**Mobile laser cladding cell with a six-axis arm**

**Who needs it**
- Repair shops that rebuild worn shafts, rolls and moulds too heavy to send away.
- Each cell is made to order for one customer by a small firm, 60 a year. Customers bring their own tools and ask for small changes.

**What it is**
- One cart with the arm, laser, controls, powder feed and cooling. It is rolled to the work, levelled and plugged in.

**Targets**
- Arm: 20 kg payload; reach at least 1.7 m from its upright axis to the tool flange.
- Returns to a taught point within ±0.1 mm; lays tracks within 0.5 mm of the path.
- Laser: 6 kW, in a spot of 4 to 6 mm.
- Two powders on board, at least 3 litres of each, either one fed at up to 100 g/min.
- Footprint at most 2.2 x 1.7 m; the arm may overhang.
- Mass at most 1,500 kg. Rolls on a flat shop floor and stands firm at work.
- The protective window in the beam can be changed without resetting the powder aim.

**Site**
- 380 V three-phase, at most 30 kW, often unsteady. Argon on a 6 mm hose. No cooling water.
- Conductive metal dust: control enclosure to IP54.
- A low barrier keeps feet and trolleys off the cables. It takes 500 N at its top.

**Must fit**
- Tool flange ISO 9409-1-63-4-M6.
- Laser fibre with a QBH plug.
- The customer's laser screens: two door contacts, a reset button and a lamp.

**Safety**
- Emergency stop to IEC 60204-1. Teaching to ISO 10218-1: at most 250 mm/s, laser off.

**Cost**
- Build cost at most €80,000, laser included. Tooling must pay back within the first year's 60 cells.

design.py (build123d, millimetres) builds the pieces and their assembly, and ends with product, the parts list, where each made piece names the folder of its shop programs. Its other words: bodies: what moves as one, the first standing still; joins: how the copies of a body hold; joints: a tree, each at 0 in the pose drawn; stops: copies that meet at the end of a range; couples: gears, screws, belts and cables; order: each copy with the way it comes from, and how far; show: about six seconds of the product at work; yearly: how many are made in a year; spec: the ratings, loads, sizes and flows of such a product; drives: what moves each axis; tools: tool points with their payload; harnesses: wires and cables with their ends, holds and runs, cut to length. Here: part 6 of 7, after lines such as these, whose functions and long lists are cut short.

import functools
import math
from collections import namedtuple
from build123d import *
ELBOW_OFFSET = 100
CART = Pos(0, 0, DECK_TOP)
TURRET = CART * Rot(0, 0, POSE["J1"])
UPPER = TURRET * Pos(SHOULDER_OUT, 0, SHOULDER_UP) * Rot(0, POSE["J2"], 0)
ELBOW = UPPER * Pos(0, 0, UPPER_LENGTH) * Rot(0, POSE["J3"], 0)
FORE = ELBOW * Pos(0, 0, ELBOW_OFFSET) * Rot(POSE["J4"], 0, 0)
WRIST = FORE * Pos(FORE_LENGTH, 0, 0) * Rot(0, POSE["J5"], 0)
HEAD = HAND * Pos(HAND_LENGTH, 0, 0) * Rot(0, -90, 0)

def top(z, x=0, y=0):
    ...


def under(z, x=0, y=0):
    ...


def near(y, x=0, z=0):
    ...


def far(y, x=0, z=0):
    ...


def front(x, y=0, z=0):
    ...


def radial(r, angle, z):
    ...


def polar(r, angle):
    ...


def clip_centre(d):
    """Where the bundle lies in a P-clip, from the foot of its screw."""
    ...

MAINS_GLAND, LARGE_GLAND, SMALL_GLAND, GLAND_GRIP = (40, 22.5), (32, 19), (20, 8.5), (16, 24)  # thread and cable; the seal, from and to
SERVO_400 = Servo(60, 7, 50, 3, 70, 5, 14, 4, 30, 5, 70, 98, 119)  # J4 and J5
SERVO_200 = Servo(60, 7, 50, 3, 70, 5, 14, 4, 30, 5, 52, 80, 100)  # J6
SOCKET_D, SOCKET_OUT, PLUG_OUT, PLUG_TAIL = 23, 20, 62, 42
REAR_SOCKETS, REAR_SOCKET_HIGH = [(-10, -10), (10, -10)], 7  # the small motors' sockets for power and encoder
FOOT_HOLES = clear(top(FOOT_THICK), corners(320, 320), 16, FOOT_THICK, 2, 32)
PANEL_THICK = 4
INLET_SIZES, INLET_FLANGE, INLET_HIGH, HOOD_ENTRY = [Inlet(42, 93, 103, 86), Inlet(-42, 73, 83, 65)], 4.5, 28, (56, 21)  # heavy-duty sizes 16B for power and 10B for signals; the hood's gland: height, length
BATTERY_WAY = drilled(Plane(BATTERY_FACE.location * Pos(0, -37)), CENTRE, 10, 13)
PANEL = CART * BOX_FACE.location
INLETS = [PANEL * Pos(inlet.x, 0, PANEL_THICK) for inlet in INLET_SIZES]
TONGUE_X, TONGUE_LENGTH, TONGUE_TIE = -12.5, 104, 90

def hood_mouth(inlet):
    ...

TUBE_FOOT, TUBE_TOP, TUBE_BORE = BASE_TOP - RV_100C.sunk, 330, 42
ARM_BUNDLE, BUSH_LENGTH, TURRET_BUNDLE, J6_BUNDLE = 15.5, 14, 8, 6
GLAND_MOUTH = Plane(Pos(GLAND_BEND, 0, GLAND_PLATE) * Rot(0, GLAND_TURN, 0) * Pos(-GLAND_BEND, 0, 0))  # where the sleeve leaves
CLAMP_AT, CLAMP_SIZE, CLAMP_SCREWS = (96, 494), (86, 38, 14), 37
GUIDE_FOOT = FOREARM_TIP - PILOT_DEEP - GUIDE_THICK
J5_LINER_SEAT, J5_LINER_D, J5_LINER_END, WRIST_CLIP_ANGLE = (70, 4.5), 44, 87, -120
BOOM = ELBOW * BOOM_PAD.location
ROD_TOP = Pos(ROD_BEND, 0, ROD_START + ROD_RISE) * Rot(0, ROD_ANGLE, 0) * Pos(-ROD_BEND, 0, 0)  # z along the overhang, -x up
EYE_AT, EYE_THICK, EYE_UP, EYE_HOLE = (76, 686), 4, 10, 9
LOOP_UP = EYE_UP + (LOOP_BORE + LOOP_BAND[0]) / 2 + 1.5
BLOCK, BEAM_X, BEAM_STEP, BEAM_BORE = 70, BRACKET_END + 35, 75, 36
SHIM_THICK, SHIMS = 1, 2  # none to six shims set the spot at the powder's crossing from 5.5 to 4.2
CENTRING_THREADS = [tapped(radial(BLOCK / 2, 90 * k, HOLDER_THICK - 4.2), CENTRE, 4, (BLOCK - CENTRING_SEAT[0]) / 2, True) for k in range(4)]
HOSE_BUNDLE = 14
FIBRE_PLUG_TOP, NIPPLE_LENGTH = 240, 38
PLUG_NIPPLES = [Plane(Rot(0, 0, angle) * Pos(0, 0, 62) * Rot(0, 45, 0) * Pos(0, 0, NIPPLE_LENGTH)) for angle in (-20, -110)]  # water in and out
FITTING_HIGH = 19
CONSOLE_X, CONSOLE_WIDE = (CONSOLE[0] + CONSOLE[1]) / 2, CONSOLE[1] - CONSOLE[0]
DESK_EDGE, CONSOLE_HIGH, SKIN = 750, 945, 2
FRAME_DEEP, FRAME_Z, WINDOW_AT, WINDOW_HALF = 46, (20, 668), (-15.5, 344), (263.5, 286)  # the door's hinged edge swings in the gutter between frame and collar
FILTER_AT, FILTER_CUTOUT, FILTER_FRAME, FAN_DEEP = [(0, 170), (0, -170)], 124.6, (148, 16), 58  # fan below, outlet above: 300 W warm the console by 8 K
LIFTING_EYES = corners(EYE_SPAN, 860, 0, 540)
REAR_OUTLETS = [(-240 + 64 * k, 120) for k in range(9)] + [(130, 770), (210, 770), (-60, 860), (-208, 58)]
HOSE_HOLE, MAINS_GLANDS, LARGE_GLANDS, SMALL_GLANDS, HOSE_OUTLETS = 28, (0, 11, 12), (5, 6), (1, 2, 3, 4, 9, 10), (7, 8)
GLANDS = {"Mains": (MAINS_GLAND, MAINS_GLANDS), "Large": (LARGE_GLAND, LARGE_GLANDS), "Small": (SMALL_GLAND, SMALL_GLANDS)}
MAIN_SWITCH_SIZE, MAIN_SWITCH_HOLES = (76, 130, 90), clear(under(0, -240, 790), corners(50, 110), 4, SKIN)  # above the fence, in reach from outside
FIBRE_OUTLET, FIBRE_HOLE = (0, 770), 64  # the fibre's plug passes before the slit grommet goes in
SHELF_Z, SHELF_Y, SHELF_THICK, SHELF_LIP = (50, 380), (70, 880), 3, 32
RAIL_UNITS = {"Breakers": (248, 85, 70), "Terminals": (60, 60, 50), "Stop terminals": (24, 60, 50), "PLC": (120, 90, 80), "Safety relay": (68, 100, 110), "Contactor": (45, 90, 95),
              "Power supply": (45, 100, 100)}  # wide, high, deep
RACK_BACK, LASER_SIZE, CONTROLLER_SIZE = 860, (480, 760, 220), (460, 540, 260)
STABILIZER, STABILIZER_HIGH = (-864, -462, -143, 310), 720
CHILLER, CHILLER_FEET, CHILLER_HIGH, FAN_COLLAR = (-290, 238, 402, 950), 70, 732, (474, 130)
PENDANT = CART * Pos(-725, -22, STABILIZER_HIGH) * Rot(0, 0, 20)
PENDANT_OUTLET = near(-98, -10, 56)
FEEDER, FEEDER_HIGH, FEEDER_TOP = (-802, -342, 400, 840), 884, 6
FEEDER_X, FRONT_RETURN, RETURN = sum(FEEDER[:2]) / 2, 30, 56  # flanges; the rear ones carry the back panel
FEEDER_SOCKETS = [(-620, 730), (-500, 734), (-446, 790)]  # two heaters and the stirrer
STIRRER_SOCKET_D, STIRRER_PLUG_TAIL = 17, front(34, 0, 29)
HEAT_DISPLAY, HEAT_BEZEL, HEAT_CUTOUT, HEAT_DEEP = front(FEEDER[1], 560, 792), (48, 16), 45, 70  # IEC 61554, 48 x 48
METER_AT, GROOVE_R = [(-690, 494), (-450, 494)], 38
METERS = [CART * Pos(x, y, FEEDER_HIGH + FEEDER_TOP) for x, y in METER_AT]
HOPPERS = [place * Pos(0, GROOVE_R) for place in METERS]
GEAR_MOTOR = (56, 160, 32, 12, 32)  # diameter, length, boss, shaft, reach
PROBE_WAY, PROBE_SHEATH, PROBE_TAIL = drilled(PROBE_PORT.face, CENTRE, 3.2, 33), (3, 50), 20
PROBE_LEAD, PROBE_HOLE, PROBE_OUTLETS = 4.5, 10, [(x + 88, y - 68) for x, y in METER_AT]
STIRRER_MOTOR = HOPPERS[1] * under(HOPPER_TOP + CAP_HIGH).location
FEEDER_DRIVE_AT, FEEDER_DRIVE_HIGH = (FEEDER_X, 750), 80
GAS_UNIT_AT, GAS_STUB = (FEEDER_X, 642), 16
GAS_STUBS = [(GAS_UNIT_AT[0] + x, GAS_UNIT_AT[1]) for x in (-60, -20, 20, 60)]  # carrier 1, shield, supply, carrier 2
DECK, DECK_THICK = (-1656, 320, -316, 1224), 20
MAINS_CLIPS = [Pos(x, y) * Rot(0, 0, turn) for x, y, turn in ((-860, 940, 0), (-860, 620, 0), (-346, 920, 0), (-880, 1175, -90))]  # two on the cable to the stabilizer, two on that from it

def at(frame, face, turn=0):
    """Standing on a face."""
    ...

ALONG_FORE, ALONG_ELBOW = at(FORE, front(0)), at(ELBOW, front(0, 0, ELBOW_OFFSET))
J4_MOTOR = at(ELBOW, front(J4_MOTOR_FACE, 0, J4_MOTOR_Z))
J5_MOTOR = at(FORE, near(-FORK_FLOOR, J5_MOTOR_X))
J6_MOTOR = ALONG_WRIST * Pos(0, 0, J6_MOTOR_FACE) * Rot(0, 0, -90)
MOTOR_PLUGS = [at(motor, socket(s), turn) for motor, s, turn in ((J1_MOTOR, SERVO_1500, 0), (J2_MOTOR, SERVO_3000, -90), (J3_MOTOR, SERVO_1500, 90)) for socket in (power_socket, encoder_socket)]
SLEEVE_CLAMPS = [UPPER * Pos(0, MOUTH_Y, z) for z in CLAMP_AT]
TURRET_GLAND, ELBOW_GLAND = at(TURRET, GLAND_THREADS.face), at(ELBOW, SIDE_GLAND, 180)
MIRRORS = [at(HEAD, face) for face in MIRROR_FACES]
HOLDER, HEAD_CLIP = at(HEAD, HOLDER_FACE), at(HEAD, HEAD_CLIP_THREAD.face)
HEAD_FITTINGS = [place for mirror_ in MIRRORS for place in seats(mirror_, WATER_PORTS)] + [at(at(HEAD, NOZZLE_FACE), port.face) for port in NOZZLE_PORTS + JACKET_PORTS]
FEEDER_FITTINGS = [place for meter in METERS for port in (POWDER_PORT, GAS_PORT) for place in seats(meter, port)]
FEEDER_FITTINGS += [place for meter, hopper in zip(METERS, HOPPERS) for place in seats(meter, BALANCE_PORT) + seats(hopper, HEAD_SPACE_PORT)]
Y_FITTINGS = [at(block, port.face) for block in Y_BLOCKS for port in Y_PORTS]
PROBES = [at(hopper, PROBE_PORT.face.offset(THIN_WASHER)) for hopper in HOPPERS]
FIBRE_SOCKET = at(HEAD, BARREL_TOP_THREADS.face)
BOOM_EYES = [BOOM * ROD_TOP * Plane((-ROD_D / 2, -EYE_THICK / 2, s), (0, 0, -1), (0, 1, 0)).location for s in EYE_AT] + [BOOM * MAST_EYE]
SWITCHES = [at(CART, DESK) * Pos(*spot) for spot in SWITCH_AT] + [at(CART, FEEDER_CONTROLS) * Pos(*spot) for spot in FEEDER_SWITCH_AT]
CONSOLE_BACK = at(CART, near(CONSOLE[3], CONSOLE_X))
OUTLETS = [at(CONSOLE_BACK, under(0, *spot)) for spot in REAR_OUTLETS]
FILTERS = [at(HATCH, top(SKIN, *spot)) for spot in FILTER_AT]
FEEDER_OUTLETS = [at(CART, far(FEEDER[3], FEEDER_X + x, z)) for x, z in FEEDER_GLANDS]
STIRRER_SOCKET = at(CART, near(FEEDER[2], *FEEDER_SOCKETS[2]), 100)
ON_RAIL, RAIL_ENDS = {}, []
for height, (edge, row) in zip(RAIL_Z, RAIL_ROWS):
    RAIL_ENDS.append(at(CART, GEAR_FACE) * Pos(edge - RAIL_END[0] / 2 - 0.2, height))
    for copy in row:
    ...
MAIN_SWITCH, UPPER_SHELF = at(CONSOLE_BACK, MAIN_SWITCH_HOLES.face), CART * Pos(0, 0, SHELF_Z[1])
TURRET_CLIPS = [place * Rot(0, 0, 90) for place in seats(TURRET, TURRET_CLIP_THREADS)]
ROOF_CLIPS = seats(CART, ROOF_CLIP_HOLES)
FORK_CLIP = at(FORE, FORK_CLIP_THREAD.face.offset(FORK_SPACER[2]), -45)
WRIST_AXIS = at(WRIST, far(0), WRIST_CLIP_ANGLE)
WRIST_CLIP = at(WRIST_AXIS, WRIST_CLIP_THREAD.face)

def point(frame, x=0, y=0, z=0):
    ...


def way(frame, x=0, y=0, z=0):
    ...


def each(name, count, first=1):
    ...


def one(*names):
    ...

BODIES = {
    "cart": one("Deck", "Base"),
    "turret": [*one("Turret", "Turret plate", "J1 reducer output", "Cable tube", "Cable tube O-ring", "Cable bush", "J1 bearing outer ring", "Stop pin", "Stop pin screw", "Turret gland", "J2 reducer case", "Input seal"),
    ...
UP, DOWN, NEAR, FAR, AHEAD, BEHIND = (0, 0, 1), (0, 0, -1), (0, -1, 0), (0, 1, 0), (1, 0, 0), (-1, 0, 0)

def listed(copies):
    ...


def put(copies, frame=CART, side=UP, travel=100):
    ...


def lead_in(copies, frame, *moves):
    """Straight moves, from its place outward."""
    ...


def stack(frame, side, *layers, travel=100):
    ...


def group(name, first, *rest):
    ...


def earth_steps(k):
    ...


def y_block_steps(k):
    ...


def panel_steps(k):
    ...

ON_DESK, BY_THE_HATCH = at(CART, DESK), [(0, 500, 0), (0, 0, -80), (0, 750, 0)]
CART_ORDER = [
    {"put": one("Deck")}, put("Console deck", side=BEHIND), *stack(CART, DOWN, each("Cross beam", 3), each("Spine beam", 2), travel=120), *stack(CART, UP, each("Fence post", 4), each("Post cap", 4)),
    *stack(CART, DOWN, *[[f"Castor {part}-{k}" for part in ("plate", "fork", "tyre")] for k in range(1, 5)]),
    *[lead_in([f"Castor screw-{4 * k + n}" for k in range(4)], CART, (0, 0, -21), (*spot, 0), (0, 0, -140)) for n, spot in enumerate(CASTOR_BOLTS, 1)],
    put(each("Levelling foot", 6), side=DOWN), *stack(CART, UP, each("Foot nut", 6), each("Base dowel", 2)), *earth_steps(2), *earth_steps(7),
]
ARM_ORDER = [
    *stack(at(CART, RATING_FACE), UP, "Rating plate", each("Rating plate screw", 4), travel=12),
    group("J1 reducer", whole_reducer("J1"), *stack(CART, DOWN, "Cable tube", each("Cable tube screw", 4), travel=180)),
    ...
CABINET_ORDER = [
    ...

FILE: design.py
    group("console", "Console shell", *stack(CART, FAR, each("Door lug", 2) + one("Door stop"), "@door frame"), put(each("Roof nut", 2) + each("Lifting bar", 2), side=DOWN), put("@side 1", side=BEHIND),
          *stack(CART, AHEAD, "@shelf 1", "@shelf 2", "Gear bar", "@side 2"), put(each("Cleat", 2), side=NEAR), *stack(CART, FAR, "@back", each("Hose grommet", 2)),
          put("Main switch", side=NEAR, travel=20), put(one("Main switch handle") + each("Main switch screw", 4), side=FAR),
          *[put([f"{size} gland-{k}", f"{size} gland seal-{k}"], side=FAR) for size, (_, glands) in GLANDS.items() for k in range(1, len(glands) + 1)],
          put(one("Mains gland nut") + each("Large gland nut", 2) + each("Small gland nut", 4), side=NEAR, travel=1220),
          *[lead_in(nuts, CART, (0, -40, 0), (0, 0, rise), (0, 100, 0)) for nuts, rise in ((each("Small gland nut", 2, 5), -140), ("Mains gland nut-2", -240), ("Mains gland nut-3", 180))],
          *stack(CART, UP, each("Eye bolt", 4), one("Fibre clip", "Hose clip"), each("Roof clip screw", 2)),
          *[lead_in(f"Eye nut-{k}", CART, (0, 0, -400), (-x, 0, 0), (0, -1200, 0)) for k, (x, _) in enumerate(LIFTING_EYES, 1)],
          *stack(ON_DESK, UP, one("Screen case", "Screen glass"), each("Legend plate", 4), one("Selector barrel", "Selector knob"), *[[f"Button barrel-{k}", f"Button cap-{k}"] for k in (1, 2, 3)], one("Stop barrel", "Stop mushroom")),
          *stack(ON_DESK, DOWN, each("Screen screw", 4), each("Contact block", 5), travel=20),
          lead_in("Fibre laser", CART, (0, 0, 30), (0, 1000, 0)), lead_in("Arm controller", CART, (0, 0, 12), (WINDOW_AT[0], 0, 0), (0, -1050, 0)), lead_in(each("Rack screw", 8), CART, (0, 0, 200), (0, 420, 0)),
          group("switchgear", "Gear plate", *stack(CART, NEAR, each("DIN rail", 2), each("Rail screw", 4), "Earth screw", *ON_RAIL),
                put(each("Rail end clamp", 4)[::2], side=BEHIND, travel=240), put(each("Rail end clamp", 4)[1::2], side=AHEAD, travel=240), put(each("Rail nut", 4) + one("Earth screw nut"), side=FAR)),
          lead_in("@switchgear", CART, (0, -20, 0), (WINDOW_AT[0], 0, -100), (0, -350, 0)), put(each("Gear plate screw", 4), side=NEAR, travel=20)),
    put("@console"), put(each("Deck screw", 4), travel=20), put(one("Pendant", "Pendant trim", "Pendant screen", "Pendant boot")), put("Fibre grommet", side=FAR),
    group("door", "Console door", *earth_steps(4), put(one("Door lock", "Lock spindle"), side=NEAR), put(one("Lock nut", "Door gasket"), side=FAR)), *stack(CART, NEAR, "Door washer", "@door"),
    *[{**lead_in(f"Door pivot-{k}", CART, (0, 0, out), (0, -40, 0), (80, 0, 0)), "aside": {copy: way(CART, y=-120) for copy in BODIES["door"] + one("Lock spindle")}} for k, out in ((1, 30), (2, -30))],
    *[lead_in(name, CART, (0, 40, 0), (80, 0, 380), *BY_THE_HATCH) for name in ("Lock cam", "Lock screw")],
    group("hatch", "Console hatch", put("Hatch gasket", side=NEAR), put(one("Filter fan", "Outlet filter"), side=FAR)),
    *stack(CART, UP, each("Mains clip", 4), each("Mains clip screw", 4)), *stack(CART, FAR, "@hatch", each("Hatch screw", 8), "Feeder back", each("Feeder back screw", 6)), put("Floor label", side=NEAR),
]
TOOL_ORDER = [
    group("boom", "Boom foot", *stack(BOOM, UP, "Boom mast", "Boom rod", each("Boom eye", 2)), put("Boom eye-3", BOOM_EYES[2], FAR)), *stack(BOOM, UP, "@boom", each("Boom screw", 4), travel=25),
    {"put": each("Fibre loop", 3), "in_place": "tied"}, put("Boom label", BOOM * ROD_TOP, AHEAD),
    *[group(f"mirror {k}", f"{name} mirror", put(each("Head fitting", 2, 2 * k - 1), place)) for k, name, place in zip((1, 2), ("Collimating", "Focusing"), MIRRORS)],
    group("mirror block", "Mirror block", put(each("Head dowel", 2), HEAD), *[put(f"Head dowel-{k}", place) for k, place in enumerate(MIRRORS, 3)]),
    group("nozzle", "Nozzle", put("Jacket lid", HEAD), *[put(f"Head fitting-{k}", place) for k, place in enumerate(HEAD_FITTINGS[4:], 5)]),
    group("drawer", "Glass drawer", *stack(HEAD, UP, "Cover glass", "Glass seal")),
    group("head", "Beam barrel", *stack(HEAD, UP, each("Head dowel", 2, 5), "Fibre block", each("Fibre block screw", 4)),
          *stack(HEAD, DOWN, "@mirror block", each("Mirror block screw", 4), "Nozzle holder", each("Holder screw", 4), *each("Nozzle shim", SHIMS), "@nozzle", each("Nozzle washer", 4), each("Nozzle screw", 4)),
          *[put(f"Centring screw-{k}", at(HOLDER, holes.face)) for k, holes in enumerate(CENTRING_THREADS, 1)],
          *stack(HEAD, AHEAD, "@drawer", "Hose clip-2", "Head clip screw"), put("Drawer screw", HEAD, NEAR), *y_block_steps(1),
          *[step for k, place in enumerate(MIRRORS, 1) for step in stack(place, UP, f"@mirror {k}", each("Mirror screw", 4, 4 * k - 3))],
          *stack(HEAD, UP, one("Fibre socket", "Bayonet ring", "Fibre plug"), each("Fibre socket screw", 4)),
          group("head plate", "Head plate", put("Gusset", HEAD, BEHIND), put(each("Gusset screw", 2, 3), HEAD, AHEAD), put(each("Bracket dowel", 2, 3), HEAD)),
          *stack(HEAD, BEHIND, each("Bracket dowel", 2, 5), "@head plate", each("Bracket screw", 4, 7))),
    *stack(HEAD, DOWN, "Tool dowel", "Tool post", each("Tool post screw", 4), each("Bracket dowel", 2), "Offset plate", each("Bracket screw", 4, 3)),
    lead_in("@head", HEAD, (0, 0, -10), (100, 0, 0)), put(each("Bracket screw", 2) + each("Gusset screw", 2), HEAD),
]
ORDER = [*CART_ORDER, group("arm", "Base", *ARM_ORDER), put("@arm"), *[lead_in(f"Base screw-{k}", CART, (0, 0, 50), (0, 2 * y, 0)) for k, (_, y) in enumerate(FOOT_HOLES.spots, 1)],
         *TOOL_ORDER, *CABINET_ORDER, *[step for k in range(4) for step in panel_steps(k)]]


def reach(shoulder, elbow, **more):
    """A move that keeps the nozzle upright."""
    return {"J2": shoulder, "J3": elbow, "J5": -shoulder - elbow, **more}


def feeding(turn):
    return {"metering disc 1": turn, "metering disc 2": turn, "stirrer": 2 * turn}


SHOW = [
    {"move": reach(52, -22, J1=5, J6=5), "seconds": 1.2}, {"move": {"J1": -30, "J6": -30, **feeding(90)}, "seconds": 1, "steady": True},
    {"move": reach(56, -29), "seconds": 0.3}, {"move": {"J1": 5, "J6": 5, **feeding(180)}, "seconds": 1, "steady": True},
    {"move": reach(98, -98, **feeding(290)), "seconds": 1.2, "steady": True}, {"move": {"J4": 35, "J6": 40, **feeding(360)}, "seconds": 0.8},
    {"move": reach(0, 0, J1=0, J4=0, J6=0), "seconds": 1.5},
]


# ---------------------------------------------------------------- wiring
# 380 V, three phases, 45 A: shop supply > main switch (50 A) > stabilizer > breakers > laser (26 A), chiller (7 A), 24 V supply, and both contactors > the arm's drives (9 A, and twice that for seconds; the controller holds them to 6 A while the laser fires).
# 230 V, 1 A: breakers > the controller's computer and the pendant, which stay on through a stop.
# 230 V, 2 A: breakers > the contactors' fourth poles > feeder drive, whose own 24 V runs the two disc motors, the stirrer, the two heating jackets, the gas valves and the side panel, each on its own lead.
#   Its heater controllers read a Pt100 in each hopper.
# 24 V, 5 A: supply > PLC, screen, filter fan and safety relay. The PLC reads two buttons, and has a signal cable each to laser, arm controller and feeder drive.
# Arm: the controller has a drive and a 24 V brake output for each axis. The phases take the arm cable and a 500 V plug, J2's 20 A peak on two 16 A contacts each;
#   brakes and encoders take the signal cable and its plug, each encoder on screened twisted pairs. The battery board backs the encoders with 3.6 V.
# Earth: from the bar to gear plate, console and deck; from the console to its door, the deck to the arm, and the feeder drive to its cabinet.
# Water: chiller > fibre plug > both mirrors > nozzle > chiller. Low flow in either loop, or the chiller's alarm, opens the laser's interlock.
# Argon: shop supply > gas unit > each bowl, with its hopper's head > Y block > powder hose > Y block > both jets, and > nozzle as shield.
# Stop: each of two channels runs relay > desk button > stop terminal > pendant button > stop terminal > relay. The guard lead brings the laser screens' two door contacts and the reset button outside them, and feeds their lamp.
#   The relay drops the laser's enable, the controller's run signal and two contactors in series, and tells the PLC: the brakes close, feeder and gas stop, the chiller runs on.
#   The third green button resets a stop, only the outside one resets the guard, and neither acts unless both contactors' mirror contacts have closed.
# Teach: with the desk's selector there, the guard may stand open. The contactors close only while the pendant's enabling switch is held half way; the laser has no enable,
#   the PLC holds the feeder off, and without its two fast signals the controller keeps to 250 mm/s.
def end(copy, by, place, **more):
    """The wires leave along the z of a place."""
    return {"on": listed(copy)[0], "by": by, "at": point(place), "out": way(place, z=1), "row": way(place, x=1), **more}

def hold(frame, spot, along, **how):
    return {"at": point(frame, *spot), "along": way(frame, *along), **how}


def via(frame, *spots):
    return [point(frame, *spot) for spot in spots]


def covered(cover, *run):
    return {"via": list(run), "cover": cover}


MOTOR_WIRES = {1: ("AWG18", 4.6, 1), 2: ("AWG18", 4.6, 2), 3: ("AWG18", 4.6, 1), 4: ("AWG22", 1.6, 1), 5: ("AWG22", 1.6, 1), 6: ("AWG22", 0.9, 1)}  # size, amps a wire, wires and contacts a phase
POWER_WIRES = [(f"J{k}_{net}", f"motor{k}.{pin}", f"{size} PTFE 600 V {colour}", amps * (net != "PE")) for k, (size, amps, count) in MOTOR_WIRES.items()
               for pin, (net, colour) in enumerate((("U", "red"), ("V", "white"), ("W", "black"), ("PE", "green-yellow")), 1) for _ in range(count)]
ENCODER_CORES = [("ENC_5V", "orange", 0.15), ("ENC_0V", "grey", 0.15), ("DATA_A", "violet", 0.02), ("DATA_B", "yellow", 0.02), ("SCREEN", "black", 0)]


def brake_and_battery_wires(k):
    return [[f"J{k}_BRAKE", f"signals.{7 * k - 1}", f"motor{k}.5", "AWG26 PTFE 600 V brown", 0.8], [f"J{k}_BRAKE_0V", f"signals.{7 * k}", f"motor{k}.6", "AWG26 PTFE 600 V blue", 0.8],
            [f"BAT{k}", f"battery.{2 * k - 1}", f"encoder{k}.6", "AWG26 PTFE 600 V pink", 0.001], ["GND", f"battery.{2 * k}", f"encoder{k}.7", "AWG26 PTFE 600 V green", 0.001]]


def encoder_cable(k):
    return {"kind": "2x2x0.14 screened twisted pair robot cable with drain wire", "d": 3.6, "from": "signals", "to": f"encoder{k}",
            "cores": [[f"J{k}_{net}", str(7 * k - 7 + pin), str(pin), colour, amps] for pin, (net, colour, amps) in enumerate(ENCODER_CORES, 1)]}


def plug_end(n):
    axis, part = n // 2 + 1, ("stator", "encoder")[n % 2]
    return end(f"J{axis} motor {part}", ("M23 6", "M23 9")[n % 2], at(MOTOR_PLUGS[n], front(PLUG_TAIL, 0, PLUG_OUT)), drawn=f"Motor plug-{n + 1}", fitted_in_place=True, keyed="coded inserts")


def rear_ends(axis, motor, s):
    return {f"{name}{axis}": end(f"J{axis} motor encoder", plug, at(motor, under(-s.encoder - REAR_SOCKET_HIGH, *spot)), fitted_in_place=True)
            for name, plug, spot in zip(("motor", "encoder"), ("Micro-Fit 2x3", "Micro-Fit 2x4"), REAR_SOCKETS)}


SLEEVE = "conduit 18"
J5_COIL = [(*polar(min(54, 30 + 6 * k), 60 * k), J5_LINER_END + 5 - min(10, max(0, 2 * k - 6))) for k in range(8, 0, -1)]  # J5 winds it from 1.4 to 2.1 turns: it bends, and does not twist
# The harness is drawn out of the open forearm; fork and wrist are threaded over its tails, and their motors are plugged before they go home.
# In J1 its wires lie loose, so that each takes the twist over the whole length from tongue to bush.
ARM_HARNESS = {
    "name": "Arm", "after": "Cable guide-1",
    "ends": {"power": end("Arm hood", "heavy-duty 32", at(INLETS[0], under(8)), drawn="Arm socket-1", fitted_in_place=True, amps=16, mm2=4),
             "signals": end("Signal hood", "heavy-duty 42", at(INLETS[1], under(8)), drawn="Signal socket-1", fitted_in_place=True, amps=10, mm2=2.5),
             "battery": {"board": "Battery board-1", "ref": "J1", "fitted_in_place": True}, **{f"{('motor', 'encoder')[n % 2]}{n // 2 + 1}": plug_end(n) for n in range(6)},
             **rear_ends(4, J4_MOTOR, SERVO_400), **rear_ends(5, J5_MOTOR, SERVO_400), **rear_ends(6, J6_MOTOR, SERVO_200)},
    "holds": {"tongue": hold(PANEL, (TONGUE_X + PANEL_THICK + 8.5, 0, -TONGUE_TIE), DOWN, tie="Cable tongue-1"), "bush": hold(TURRET, (0, 0, TUBE_TOP + BUSH_LENGTH / 2), UP, by="Cable bush-1"),
              **{f"clip{k}": hold(place, clip_centre(TURRET_BUNDLE), FAR, by=f"Turret clip-{k}") for k, place in enumerate(TURRET_CLIPS, 1)},
              "turret_gland": hold(at(TURRET_GLAND, GLAND_MOUTH), (0, 0, 6), UP, by="Turret gland-1"),
              **{f"clamp{k}": hold(place, (0, CLAMP_SIZE[1] / 2, 0), UP, by=f"Sleeve clamp-{k}") for k, place in enumerate(SLEEVE_CLAMPS, 1)},
              "elbow_gland": hold(at(ELBOW_GLAND, GLAND_MOUTH), (0, 0, 6), DOWN, by="Elbow gland-1"),
              "guide": hold(ALONG_FORE, (0, 0, GUIDE_FOOT + 2), UP, by="Guide grommet-1", after="Guide grommet-1"),
              "fork_clip": hold(FORK_CLIP, clip_centre(J6_BUNDLE), NEAR, by="Fork clip-1", after="Fork clip-1"),
              "wrist_clip": hold(WRIST_CLIP, clip_centre(J6_BUNDLE), FAR, by="Wrist clip-1", after="Wrist clip-1"), "wrist": hold(WRIST, (-6, 58, 0), NEAR)},
    "runs": [["power", 160, "tongue"], ["signals", 160, "tongue"],
             covered("sleeve", "battery", 215, *via(at(CART, BATTERY_WAY.face), (0, -2, 24), (0, 0, 0), (0, 0, -20), (12, 8, -70)), *via(CART, (-212, 0, 58), (-192, -3, 74)), "tongue"),
             ["tongue", 410, *via(CART, (-25, 3, 100), (0, 0, 170)), "bush"],
             covered("braid", "bush", 95, *via(TURRET, (-14, 12, 372)), "clip1"), covered("braid", "bush", 119, *via(TURRET, (6, 15, 385), (25, 20, 418)), "clip2"),
             covered("sleeve", "clip1", 175, *via(TURRET, (-125, 45, 372), (-160, 88, 405)), "motor1"), covered("sleeve", "clip1", 220, *via(TURRET, (-115, 35, 400), (-135, 62, 488)), "encoder1"),
             covered("sleeve", "clip2", 345, *via(TURRET, (90, 45, 428), (80, 110, 500), (85, 134, 630)), "motor2"),
             covered("sleeve", "clip2", 405, *via(TURRET, (92, 50, 422), (80, 180, 490), (85, 213, 620)), "encoder2"),
             covered("braid", "bush", 120, *via(TURRET, (0, -22, 380)), "turret_gland"),
             covered(SLEEVE, "turret_gland", 470, *via(TURRET, (75, -165, 372), (135, -236, 420), (152, -200, 505)), "clamp1"),
             covered("braid", "clamp1", 415, *via(UPPER, (-8, -142, 295)), "clamp2"),
             covered(SLEEVE, "clamp2", 410, *via(ELBOW, (-8, -185, 10), (-12, -212, 85), (25, -175, 148)), "elbow_gland"),
             covered("sleeve", "elbow_gland", 305, *via(ELBOW, (85, -50, 135), (90, 0, 124), (95, 60, 135), (95, 105, 135)), "motor3"),
             covered("sleeve", "elbow_gland", 390, *via(ELBOW, (90, -50, 135), (98, 0, 124), (95, 60, 135), (95, 180, 130)), "encoder3"),
             *[covered("braid", "elbow_gland", length, *via(ELBOW, (50, -54, 158), (x, -28, 159)), plug) for plug, length, x in (("motor4", 150, 18), ("encoder4", 195, 2))],
             covered("braid", "elbow_gland", 615, *via(ELBOW, (85, -45, 128), (135, 0, ELBOW_OFFSET)), *via(FORE, (300, 0, 0)), "guide"),
             *[["guide", length, *via(FORE, (618, 20, -4), (626, 62, -6), (x, y, -10)), plug] for plug, length, x, y in (("motor5", 150, 640, 84), ("encoder5", 200, 650, 94))],
             covered("braid", "guide", 270, *via(FORE, (618, 20, 4), (628, 62, 8), (680, 82, 2), (745, 81, -4)), "fork_clip"),
             covered("braid", "fork_clip", 485, *via(WRIST_AXIS, *J5_COIL), "wrist_clip"),
             covered("braid", "wrist_clip", 88, *via(WRIST_AXIS, (24, -17, 93), (11, -22, 93), (-1, -14, 90), (-5, -2, 78)), "wrist"),
             *[["wrist", length, *via(WRIST, (-26, 29, z / 2), (-43, 10, z)), plug] for plug, length, z in (("motor6", 100, 6), ("encoder6", 100, -6))]],
    "wires": [[net, f"power.{pin}", *rest] for pin, (net, *rest) in enumerate(POWER_WIRES, 1)] + [wire for k in MOTOR_WIRES for wire in brake_and_battery_wires(k)],
    "cables": [encoder_cable(k) for k in MOTOR_WIRES],
}


CABLED = "Pendant-1"  # the units stand on the deck, and their doors are still off


def lead(name, start, finish, route, **cable):
    """One cable or hose from end to end; its route has free lengths, points on the cart, and its holds."""
    holds, run = {}, []
    for item in route:
        if isinstance(item, dict):
            run.append(f"hold{len(holds) + 1}")
            holds[run[-1]] = item
        else:
            run.append(point(CART, *item) if isinstance(item, tuple) else item)
    return {"name": name, "after": CABLED, "ends": {"a": start, "b": finish}, "holds": holds, "runs": [["a", *run, "b"]], "cables": [{"from": "a", "to": "b", **cable}]}


def cores(*nets):
    return [[net, str(n), str(n), colour, amps] for n, (net, colour, amps) in enumerate(nets, 1)]


POLE_COLOURS, SIGNAL_COLOURS = {"L1": "brown", "L2": "black", "L3": "grey", "N": "blue", "PE": "green-yellow"}, ("white", "brown", "green", "yellow", "grey", "pink", "blue", "red")
CIRCUIT_AMPS = {"": 45, "SHOP": 45, "RAW": 45, "LASER": 26, "CHILLER": 7, "DRIVE": 9, "FEEDER": 2, "LOGIC": 1, "SUPPLY": 0.5}


def power(*nets):
    """Each net is named by its circuit and its pole."""
    named = [(net, POLE_COLOURS[pole], CIRCUIT_AMPS[circuit], pole) for net in nets for circuit, _, pole in [net.rpartition("_")]]
    return cores(*[(net, colour, {"N": min(amps, 3), "PE": 0}.get(pole, amps)) for net, colour, amps, pole in named])


def signals(*nets):
    return cores(*[(net, colour, 0.3 if net.startswith("LAMP") else 0.1) for net, colour in zip(nets, SIGNAL_COLOURS)])


def phases(circuit):
    return [f"{circuit}_L{k}" for k in (1, 2, 3)]


def contacts(*names):
    return [name + way_ for name in names for way_ in ("_FEED", "")]


def strip(first, pitch, tier, *nets):
    return {net: (first + pitch * k, tier) for k, net in enumerate(nets)}


# The terminal plan gives each net its place across a unit, and its tier. A rail terminal or a contactor's pole has that one net above and below.
SWITCHED, STOP_LINK = ["FEEDER_L1", *phases("DRIVE")], ["STOP1", "STOP2", "STOP1_LINK", "STOP2_LINK"]
GUARD_NETS = [*contacts("GUARD1", "GUARD2", "GUARD_RESET"), "LAMP_0V", "LAMP"]
TEACH_NETS, LASER_NETS = [*contacts("ENABLE1", "ENABLE2"), "FAST1", "FAST2", "RUN_0V", "RUN"], contacts("BEAM1", "BEAM2")
TERMINAL_PLAN = {
    "Breakers": {**strip(-108, 18, 0.55, *phases("LASER"), *phases("CHILLER"), "SUPPLY_L1", "SUPPLY_L2", "LOGIC_L1", *SWITCHED),
                 **strip(-90, 54, 0.25, "LASER_PE", "CHILLER_PE"), **strip(46, 13, 0.25, "PE", "N", "L3", "L2", "L1"),  # the bars and the busbar's feed, from above
                 **strip(19, 9, 0.25, "SUPPLY_PE", "FEEDER_PE", "DRIVE_PE", "LOGIC_PE", "FEEDER_N", "LOGIC_N")},  # the bars, from below
    "Contactor": strip(-13.5, 9, 0.45, *SWITCHED),
    "Terminals": strip(-27, 6, 0.45, "FEEDER_PE", "FEEDER_N", *SWITCHED, "DRIVE_PE", "LOGIC_PE", "LOGIC_N", "LOGIC_L1"),
    "Stop terminals": strip(-9, 6, 0.45, *STOP_LINK),
    "Safety relay": {**strip(-22.5, 5, 0.6, *contacts("AUTO", "TEACH", "RESET", "STOP1", "STOP2")), **strip(-17.5, 5, 0.2, *GUARD_NETS),  # two plugs above
                     **strip(-22.5, 5, 0.6, "+24V", "0V", "K1_COIL", "K1_0V", "K2_COIL", "K2_0V", "FEEDBACK_OUT", "FEEDBACK_IN", "STOPPED", "TEACHING"),
                     **strip(-27.5, 5, 0.2, *TEACH_NETS, *LASER_NETS)},  # two below
}
MAINS_CORES, DRIVE_CORES, LASER_CORES, CHILLER_CORES = power(*POLE_COLOURS), *[power(*phases(circuit), f"{circuit}_PE") for circuit in ("DRIVE", "LASER", "CHILLER")]
FEEDER_CORES, LOGIC_CORES = [power(f"{circuit}_L1", f"{circuit}_N", f"{circuit}_PE") for circuit in ("FEEDER", "LOGIC")]


def on_unit(copy, face, by="screw", **more):
    return end(copy, by, at(CART, face), **more)


def on_controller(x, z, by="screw"):
    return on_unit("Arm controller", far(RACK_BACK, x, z), by, fitted_in_place=True)


def on_feeder_drive(x, y):
    return on_unit("Feeder drive", under(FEEDER_HIGH - FEEDER_DRIVE_HIGH, FEEDER_DRIVE_AT[0] + x, FEEDER_DRIVE_AT[1] + y))


def terminal(name, x=0, upper=True, pitch=5, tier=0.45):
    copy = listed(name)[0]
    _, high, deep = RAIL_UNITS[copy[:-2]]
    return end(copy, "ferrule", at(ON_RAIL[copy], (far if upper else near)(0, x, tier * deep).offset(high / 2)), pitch=pitch)


def wired(name, nets, upper=True):
    """Each (net, pin) goes to its place in the terminal plan."""
    places = {pin: TERMINAL_PLAN[listed(name)[0][:-2]][net] for net, pin, *_ in nets}
    x, tier = [sum(values) / len(places) for values in zip(*places.values())]
    return {**terminal(name, x, upper, tier=tier), "pins": {pin: terminal(name, x, upper, tier=tier)["at"] for pin, (x, tier) in places.items()}}


def pins_of(label, wires):
    return [(net, pin.partition(".")[2]) for net, *pins in wires for pin in pins[:2] if pin.startswith(f"{label}.")]


def on_switch(k):
    return end(f"Contact block-{k}", "ferrule", at(SWITCHES[k - 1], under(-SKIN - 46)), pitch=6)


def on_main_switch(face):
    return end("Main switch", "ferrule", at(MAIN_SWITCH, face), pitch=13)


def outside(x, z=84):
    """It goes on to the shop's supply, through the rear fence or over it."""
    return {"by": "open", "at": point(CART, x, DECK[3], z), "out": way(CART, *NEAR)}


def console_gland(k):
    if k in HOSE_OUTLETS:
        return hold(OUTLETS[k], (0, 0, 0), DOWN, by=f"Hose grommet-{HOSE_OUTLETS.index(k) + 1}")
    size, glands = next((size, glands) for size, (_, glands) in GLANDS.items() if k in glands)
    return hold(OUTLETS[k], (0, 0, sum(GLAND_GRIP) / 2), DOWN, by=f"{size} gland seal-{glands.index(k) + 1}")


def into_console(k):
    """Along the deck behind the console, and in by one of its glands."""
    return [(CONSOLE_X + REAR_OUTLETS[k][0] + 110, 1160 - 5 * k, 40 + 12 * k), console_gland(k)]


def lane(k, d, length):
    """The thin cables lie side by side, taped to the deck, before each turns in to its gland."""
    x, y = CONSOLE_X + REAR_OUTLETS[k][0], 1150 - 18 * k
    return [hold(CART, (-840, y, d / 2 + 0.3), BEHIND, by="tape", on="Deck-1"), length, (x + 150, y + 10, 25), (x + 35, y + 15, 90), console_gland(k)]


def over_laser(x_back, x_front, z=770):
    """Up behind the shelves, and forward to the switchgear."""
    return [(x_back, 935, 260), (x_back, 930, 610), (x_back, 800, 700), (x_front, 140, z)]


def over_controller(x_back, x_front):
    """Forward under the upper shelf, and up past the gear plate's lower edge."""
    return [(x_back, 930, 280), (x_back, 850, 324), (x_front, 330, 322), (x_front, 130, 265)]


def mains_clip(k, along):
    return hold(CART * MAINS_CLIPS[k - 1], clip_centre(MAINS_GLAND[1]), along, by=f"Mains clip-{k}", after=f"Mains clip-{k}")


def on_fitting(name, places, k):
    return end(f"{name} fitting-{k}", "fitting", places[k - 1] * Pos(0, 0, FITTING_HIGH))


def helix(centre, radii, z, rise, start):
    """The points of a loose coil, eight to a turn."""
    spiral = [polar(r0 + (r1 - r0) * k / 8, start + 45 * k) for r0, r1 in zip(radii, radii[1:]) for k in range(8)]
    return [(centre[0] + x, centre[1] + y, z + rise * k / 8) for k, (x, y) in enumerate(spiral[1:])]


def gas_stub(k):
    return on_unit("Gas unit", top(FEEDER_HIGH + GAS_STUB, *GAS_STUBS[k]), "fitting")


def plug_water(k):
    return end("Fibre plug", "fitting", at(FIBRE_SOCKET, PLUG_NIPPLES[k]))


def through_loop(k, side):
    return via(BOOM_EYES[k], *[(x, LOOP_UP, EYE_THICK / 2 + side) for x in (12, -12)])


COIL, ROOF_LIE = (CONSOLE_X, 380), CONSOLE_HIGH + 6
MAINS, SIGNAL, HOSE = "5x16 cable", "8x0.25 screened cable", {"kind": "white PU hose", "d": 6}
HEAD_HOSE = {"kind": "white PTFE hose", "d": 6}
# Fibre and hoses run loose through the boom's three loops, so the wrist's turns draw on, and twist, their whole length from the roof.
# While this head is fitted, the controller's soft limits hold J6 to 90 degrees each way, which keeps the fibre's plug from under the forearm.
FIBRE = {
    "name": "Fibre", "after": CABLED,
    "ends": {"laser": on_unit("Fibre laser", top(SHELF_Z[1] + LASER_SIZE[2], CONSOLE_X, 780), "lead"), "head": end("Fibre plug", "mould", FIBRE_SOCKET * Pos(0, 0, FIBRE_PLUG_TOP))},
    "holds": {"gland": hold(CONSOLE_BACK, (*FIBRE_OUTLET, 0), UP, by="Fibre grommet-1", after="Fibre grommet-1"), "roof": hold(CART, (COIL[0] - 300, COIL[1], ROOF_LIE), NEAR, by="tape", on="Console shell-1"),
              "coil": hold(ROOF_CLIPS[0], clip_centre(10), FAR, by="Fibre clip-1")},
    "runs": [["laser", 340, "gland", 1120, *via(CART, (-1310, 1140, 800), (-1420, 1150, 905), (-1500, 1010, 958), (-1550, 650, ROOF_LIE)), "roof",
              9100, *via(CART, *helix(COIL, (300, 282, 271, 260, 249, 238, 220), ROOF_LIE, 4, 180)[:-4]),
              "coil", 6465, *via(CART, *helix(COIL, (215, 230, 290), ROOF_LIE, 25, 0)[:14], (-945, 72, 958), (-763, 90, 825), (-551, 130, 735), (-301, 170, 670), (-130, 190, 740), (3, 157, 920)),
              *via(ELBOW, (135, 110, 170), (124, 85, 255)), *through_loop(2, 9), *via(BOOM, (28, 20, 250), (44, 20, 345), (70, 6, 380)), *through_loop(0, -9), *via(CART, (373, 77, 1715)), *through_loop(1, -9),
              *via(CART, (846, 192, 1570), (941, 212, 1330)), "head"]],
    "cables": [{"kind": "yellow fibre", "d": 10, "from": "laser", "to": "head"}],
}
HOSES = {
    "name": "Head hoses", "after": CABLED,
    "ends": {**{f"head{k}": on_fitting("Head", HEAD_FITTINGS, k) for k in (7, 8)}, "splitter": on_fitting("Y", Y_FITTINGS, 1), "powder": on_fitting("Y", Y_FITTINGS, 4),
             "flow": on_unit("Chiller", far(CHILLER[3], -240, 640), "fitting"), "return": on_unit("Chiller", far(CHILLER[3], -200, 640), "fitting"), "argon": gas_stub(1), "cool": plug_water(0)},
    "holds": {"roof": hold(ROOF_CLIPS[1], clip_centre(HOSE_BUNDLE), NEAR, by="Hose clip-1"), "barrel": hold(HEAD_CLIP, clip_centre(HOSE_BUNDLE), NEAR, by="Hose clip-2")},
    "runs": [["powder", 375, *via(CART, (-785, 870, 915), (-860, 895, 955), (-935, 865, 960)), "roof"],
             *[[water, 1030, *via(CART, (-330, 1030, 680), (-760, 990, 920), (-930, 880, 962)), "roof"] for water in ("flow", "return")], ["argon", 660, *via(CART, (-610, 680, 985), (-780, 860, 985), (-930, 885, 962)), "roof"],
             covered("ties", "roof", 4980, *via(CART, (-990, 650, 980), (-1100, 570, 995), (-1280, 530, 990), (-1340, 400, 985), (-1260, 270, 995), (-1080, 250, 1005), (-915, 260, 975),
                                                (-760, 230, 880), (-540, 230, 770), (-300, 230, 690), (-130, 220, 760), (3, 182, 920)),
                     *via(ELBOW, (115, 130, 190), (104, 95, 266)), *through_loop(2, -6), *via(BOOM, (16, 36, 260), (36, 36, 350), (68, 22, 384)), *through_loop(0, 6), *via(CART, (373, 102, 1705)), *through_loop(1, 6),
                     *via(CART, (813, 212, 1580), (903, 247, 1270), (978, 242, 970)), "barrel"),
             ["barrel", 320, *via(HEAD, (335, -40, -215), (375, -45, -140), (335, -28, -80)), "cool"],
             ["barrel", 295, *via(HEAD, (335, -22, -222), (372, 20, -220), (345, 72, -225), (306, 75, -270)), "splitter"],
             *[["barrel", length, *via(HEAD, *spots), f"head{k}"] for k, length, spots in ((7, 345, [(350, 20, -380), (362, 62, -470)]), (8, 325, [(352, 10, -370), (370, 58, -448)]))]],
    "cables": [{**HEAD_HOSE, "from": start, "to": finish} for start, finish in (("flow", "cool"), ("return", "head8"), ("powder", "splitter"), ("argon", "head7"))],
}
FIELD_LEADS = [
    lead("Mirror water link", *[on_fitting("Head", HEAD_FITTINGS, k) for k in (2, 4)], [430, (1023, 132, 515), (1028, 277, 515), (961, 407, 515)], **HEAD_HOSE),
    lead("Nozzle water link", *[on_fitting("Head", HEAD_FITTINGS, k) for k in (3, 9)], [215, *via(HEAD, (222, 168, -402), (184, 110, -448))], **HEAD_HOSE),
    *[lead(f"Balance hose {k}", *[on_fitting("Feeder", FEEDER_FITTINGS, 2 * k + n) for n in (3, 4)],
           [515, *via(place, (68, 10, 140), (60, 110, 190), (58, 158, 400))], kind="black PU hose", d=6) for k, place in enumerate(HOPPERS, 1)],
    *[lead(f"Powder hose {k}", on_fitting("Feeder", FEEDER_FITTINGS, 2 * k - 1), on_fitting("Y", Y_FITTINGS, 4 + k), route, **HEAD_HOSE)
      for k, route in ((1, [465, (-730, 425, 1030), (-805, 500, 985), (-790, 640, 910)]), (2, [550, (-500, 430, 1025), (-575, 560, 1000), (-680, 625, 985), (-740, 665, 915)]))],
    *[lead(f"Jet hose {k}", on_fitting("Y", Y_FITTINGS, 1 + k), on_fitting("Head", HEAD_FITTINGS, 4 + k), [175, *via(HEAD, (308, BEAM_STEP + 45 * side, -438), (285, BEAM_STEP + 82 * side, -465))], **HEAD_HOSE)
      for k, side in ((1, -1), (2, 1))],
    lead("Plug water link", plug_water(1), on_fitting("Head", HEAD_FITTINGS, 1), [425, *via(HEAD, (240, -65, -85), (236, -110, -140), (245, -120, -260), (247, -110, -365))], **HEAD_HOSE),
    lead("Argon supply", outside(-560, 330), gas_stub(2), [1120, (-560, 1050, 450), (-555, 880, 930), (-552, 720, 990)], **HOSE),
    *[lead(f"Carrier gas {k}", gas_stub(3 * k - 3), on_fitting("Feeder", FEEDER_FITTINGS, 2 * k), [250, ((x + FEEDER_X) / 2, 690, 965), (x, 690, 930)], **HOSE)
      for k, (x, _) in enumerate(METER_AT, 1)],
    lead("Gas unit lead", on_feeder_drive(0, 5), on_unit("Gas unit", under(FEEDER_HIGH - 60, GAS_UNIT_AT[0] + 65, GAS_UNIT_AT[1]), "lead"), [290, (FEEDER_X + 35, 700, 715)], kind=SIGNAL, amps=0.5),
    *[lead(f"{name} lead", on_switch(k), on_feeder_drive(95, y), [length], kind="2x0.5 cable", amps=0.1) for name, k, y, length in (("Stirrer switch", 6, 10, 290), ("Feed stop", 7, 40, 200))],
    lead("Heat display lead", end("Heat display", "screw", at(CART, HEAT_DISPLAY) * under(-HEAT_DEEP).location), on_feeder_drive(65, -10), [260], kind="4x0.25 screened cable", amps=0.2),
    lead("Mains", outside(CONSOLE_X + REAR_OUTLETS[11][0], 830), on_main_switch(under(-SKIN - MAIN_SWITCH_SIZE[2], 0, -30)), [185, console_gland(11), 555, (-1335, 860, 850), (-1424, 765, 835)],
         kind=MAINS, cores=power(*phases("SHOP"), "N", "PE")),
    lead("Stabilizer supply", on_unit("Stabilizer", far(STABILIZER[3], -835, 150), "mould"), on_main_switch(far(MAIN_SWITCH_SIZE[1] / 2, 0, -70)),
         [360, mains_clip(2, FAR), 325, mains_clip(1, FAR), 915, (-885, 1080, 42), (-1000, 1122, 44), (-1170, 1128, 24), *into_console(0), 685, (-1514, 925, 260)], kind=MAINS, cores=power(*phases("RAW"), "N", "PE")),
    lead("Console supply", on_unit("Stabilizer", front(STABILIZER[1], 262, 440), "mould"), wired("Breakers", MAINS_CORES),
         [1085, (-350, 275, 415), (-295, 300, 290), (-310, 340, 110), (-328, 480, 40), mains_clip(3, FAR), 710, (-480, 1135, 45), (-668, 1160, 42), mains_clip(4, NEAR), 690, (-1200, 1160, 14), (-1380, 1158, 48), console_gland(12),
          1760, (-1478, 925, 200), (-1478, 915, 600), (-1450, 780, 720), (-1320, 200, 850), (-1308, 75, 800)], kind=MAINS, cores=MAINS_CORES),
    lead("Chiller supply", on_unit("Chiller", far(CHILLER[3], -200, 130), "mould"), wired("Breakers", CHILLER_CORES), [750, (-230, 1060, 105), (-380, 1130, 30), *lane(1, 9.6, 700), 1600, *over_laser(-1450, -1416)],
         kind="4x2.5 cable", cores=CHILLER_CORES),
    lead("Feeder supply", on_feeder_drive(-30, 45), wired("Terminals", FEEDER_CORES, False),
         [855, (-596, 750, 120), hold(FEEDER_OUTLETS[0], (0, 0, sum(GLAND_GRIP) / 2), UP, by="Feeder gland seal-1"), 445, (-660, 1080, 10), *lane(2, 8.5, 635), 1240, *over_controller(-1386, -1256)],
         kind="3x1.5 cable", d=8.5, cores=FEEDER_CORES),
    lead("Feeder signals", on_feeder_drive(30, 45), terminal("PLC", 48, pitch=2),
         [860, (-548, 745, 120), hold(FEEDER_OUTLETS[1], (0, 0, sum(GLAND_GRIP) / 2), UP, by="Feeder gland seal-2"), 460, (-640, 1065, 22), *lane(3, 8.5, 555), 1640, *over_laser(-1350, -1148)],
         kind=SIGNAL, d=8.5, amps=0.1),
    lead("Pendant lead", end("Pendant boot", "mould", at(PENDANT, PENDANT_OUTLET.offset(40))), on_controller(CONSOLE_X + REAR_OUTLETS[4][0], 120, "M17 17"),
         [2865, (-630, -200, 742), (-470, -170, 655), (-410, 0, 575), (-350, 260, 495), (-170, 382, 425), (-30, 385, 290), (-60, 340, 70), (-220, 325, 15), (-298, 420, 15), (-296, 940, 15), (-335, 1020, 30),
          (-480, 1070, 15), *lane(4, 8.5, 475), 138], kind="orange pendant cable", d=8.5, amps=0.5),
    lead("Arm cable", end("Arm socket", "heavy-duty 32", at(INLETS[0], hood_mouth(INLET_SIZES[0])), drawn="Arm hood-1"), on_controller(CONSOLE_X + REAR_OUTLETS[5][0], 120),
         [2235, (-330, -20, 280), (-365, 240, 400), (-450, 345, 400), (-590, 355, 280), (-740, 355, 120), (-890, 420, 70), (-912, 900, 30), (-930, 1080, 70), *into_console(5), 186],
         kind="black screened motor cable, 600 V", d=19.5, amps=9.2),
    lead("Arm signal cable", end("Signal socket", "heavy-duty 42", at(INLETS[1], hood_mouth(INLET_SIZES[1])), drawn="Signal hood-1"), on_controller(CONSOLE_X + REAR_OUTLETS[6][0], 120),
         [1955, (-325, 95, 250), (-365, 260, 290), (-450, 348, 270), (-570, 355, 200), (-740, 355, 80), (-880, 430, 100), (-890, 900, 60), (-905, 1070, 90), *into_console(6), 186],
         kind="black screened encoder and brake cable", d=19, amps=0.8),
    *[lead(f"Laser water {k - 6}", on_unit("Chiller", far(CHILLER[3], 70 * k - 590, 220), "fitting"), on_unit("Fibre laser", far(RACK_BACK, CONSOLE_X + REAR_OUTLETS[k - 1][0], 480), "fitting"),
           [1120, (-220, 1060, 180), (-700, 1090, 130), *into_console(k), 485], kind="blue PVC hose", d=19) for k in HOSE_OUTLETS],
    lead("Chiller interlock", on_unit("Chiller", far(CHILLER[3], -240, 560), "mould"), on_unit("Fibre laser", top(SHELF_Z[1] + LASER_SIZE[2], CONSOLE_X + REAR_OUTLETS[9][0], 760), fitted_in_place=True),
         [1070, (-380, 1050, 540), (-800, 1080, 600), (-1080, 1115, 745), console_gland(9), 400, (-1144, 850, 755)], kind="4x1.0 cable", d=8.5,
         cores=cores(("FLOW_OK", "brown", 0.1), ("FLOW_FEED", "black", 0.1), ("CHILLER_OK", "grey", 0.1), ("CHILLER_FEED", "blue", 0.1))),
    lead("Guard lead", outside(CONSOLE_X + REAR_OUTLETS[10][0], 450), wired("Safety relay", signals(*GUARD_NETS)), [415, console_gland(10), 1110, (-1064, 700, 720), (-1100, 150, 770)],
         kind="8x0.5 cable", d=8.5, cores=signals(*GUARD_NETS)),
    *[lead(f"Disc motor {k} lead", on_feeder_drive(x, -40), end(f"Disc motor-{k}", "lead", at(place, under(-GEAR_MOTOR[1]))), [400], kind="6x0.25 screened cable", amps=1.2)
      for k, place, x in zip((1, 2), METERS, (-90, 90))],
    *[lead(f"Probe {k} lead", end(f"Hopper probe-{k}", "lead", place * Pos(0, 0, PROBE_TAIL)), on_feeder_drive(80 * k - 125, -12),
           [265, hold(CART, (*spot, FEEDER_HIGH + FEEDER_TOP / 2), DOWN, by=f"Probe grommet-{k}"), 405 + 60 * k, (spot[0] - 15, 520, 735)], kind="black 3x0.25 screened cable", d=PROBE_LEAD,
           cores=cores((f"PT{k}_A", "white", 0.001), (f"PT{k}_B", "red", 0.001), (f"PT{k}_SENSE", "red", 0.001))) for k, place, spot in zip((1, 2), PROBES, PROBE_OUTLETS)],
    *[lead(f"{name} lead", start, on_feeder_drive(40 * k - 80, -40), [*route, (x, FEEDER[2] - 34, z + 45), hold(CART, (x, FEEDER[2], z), FAR, by=f"Feeder grommet-{k}"), 400], kind="black 2x0.75 cable", d=7, amps=amps)
      for k, (x, z), (name, start, amps, route) in zip((1, 2), FEEDER_SOCKETS, (
          ("Heater 1", end("Heating jacket-1", "lead", at(HOPPERS[0], radial(83, 275, 300))), 4.2, [780, (-722, 400, 1108), (-719, 385, 964), (-660, 370, 909), (-595, 385, 985), (-621, 372, 892)]),
          ("Heater 2", end("Heating jacket-2", "lead", at(HOPPERS[1], radial(83, 275, 300))), 4.2, [860, (-480, 400, 1080), (-530, 400, 985), (-582, 410, 1040), (-539, 405, 1104), (-503, 380, 1000)])))],
    lead("Stirrer lead", end("Stirrer motor", "M12 4", at(STIRRER_MOTOR, far(27, 0, -70))), end("Stirrer socket", "M17 4", at(STIRRER_SOCKET, STIRRER_PLUG_TAIL), drawn="Stirrer plug-1"),
         [700, (-455, 405, 1380), (-458, 392, 1100), (-462, 372, 920)], kind="black 2x0.75 cable", d=7, amps=0.6),
    lead("Stirrer socket lead", end("Stirrer socket", "solder", at(STIRRER_SOCKET, under(-10))), on_feeder_drive(40, -40), [395], kind="2x0.5 cable", amps=0.6),
]
CONSOLE_LEADS = [
    lead("Laser supply", wired("Breakers", LASER_CORES), on_unit("Fibre laser", top(SHELF_Z[1] + LASER_SIZE[2], -1470, 220)), [410, (-1470, 125, 780)], kind="4x6 cable", cores=LASER_CORES),
    lead("Controller supply", on_controller(-1290, 230), wired("Terminals", DRIVE_CORES, False), [1115, *over_controller(-1290, -1233)], kind="4x2.5 cable", cores=DRIVE_CORES),
    lead("Logic supply", on_controller(-1250, 230), wired("Terminals", LOGIC_CORES, False), [1110, *over_controller(-1250, -1210)], kind="3x1.5 cable", cores=LOGIC_CORES),
    lead("Controller signals", on_controller(-1200, 200), terminal("PLC", 28, pitch=2), [1510, *over_laser(-1200, -1168)], kind=SIGNAL, amps=0.1),
    lead("Teach link", on_controller(-1170, 230), wired("Safety relay", signals(*TEACH_NETS), False), [1285, *over_controller(-1170, -1112), (-1112, 46, 380)], kind="8x0.5 cable", cores=signals(*TEACH_NETS)),
    lead("Pendant stop link", on_controller(-1135, 230), wired("Stop terminals", signals(*STOP_LINK), False), [1305, *over_controller(-1135, -1056), (-1056, 54, 380)], kind="4x0.5 cable", cores=signals(*STOP_LINK)),
    lead("Laser signals", terminal("PLC", 45, False, 2), on_unit("Fibre laser", front(CONSOLE_X + LASER_SIZE[0] / 2, 180, 430)), [400, (-1080, 15, 450), (-978, 90, 435)], kind=SIGNAL, amps=0.1),
    lead("Laser enable", wired("Safety relay", signals(*LASER_NETS), False), on_unit("Fibre laser", front(CONSOLE_X + LASER_SIZE[0] / 2, 150, 470)), [265, (-1035, 28, 485), (-985, 80, 475)],
         kind="4x0.5 cable", cores=signals(*LASER_NETS)),
    lead("Fan lead", end("Filter fan", "pluggable 5.08 2", at(FILTERS[0], under(-FAN_DEEP, -50, -50))), terminal("Power supply", 0, False), [1300, (-1345, 905, 200), *over_controller(-1420, -1376)],
         kind="2x0.75 cable", cores=cores(("+24V", "red", 0.3), ("0V", "blue", 0.3))),
]
BAR_LINK, SUPPLY_LINK = power("FEEDER_PE", "FEEDER_N", "DRIVE_PE", "LOGIC_PE", "LOGIC_N", "LOGIC_L1"), power("SUPPLY_L1", "SUPPLY_L2", "SUPPLY_PE")
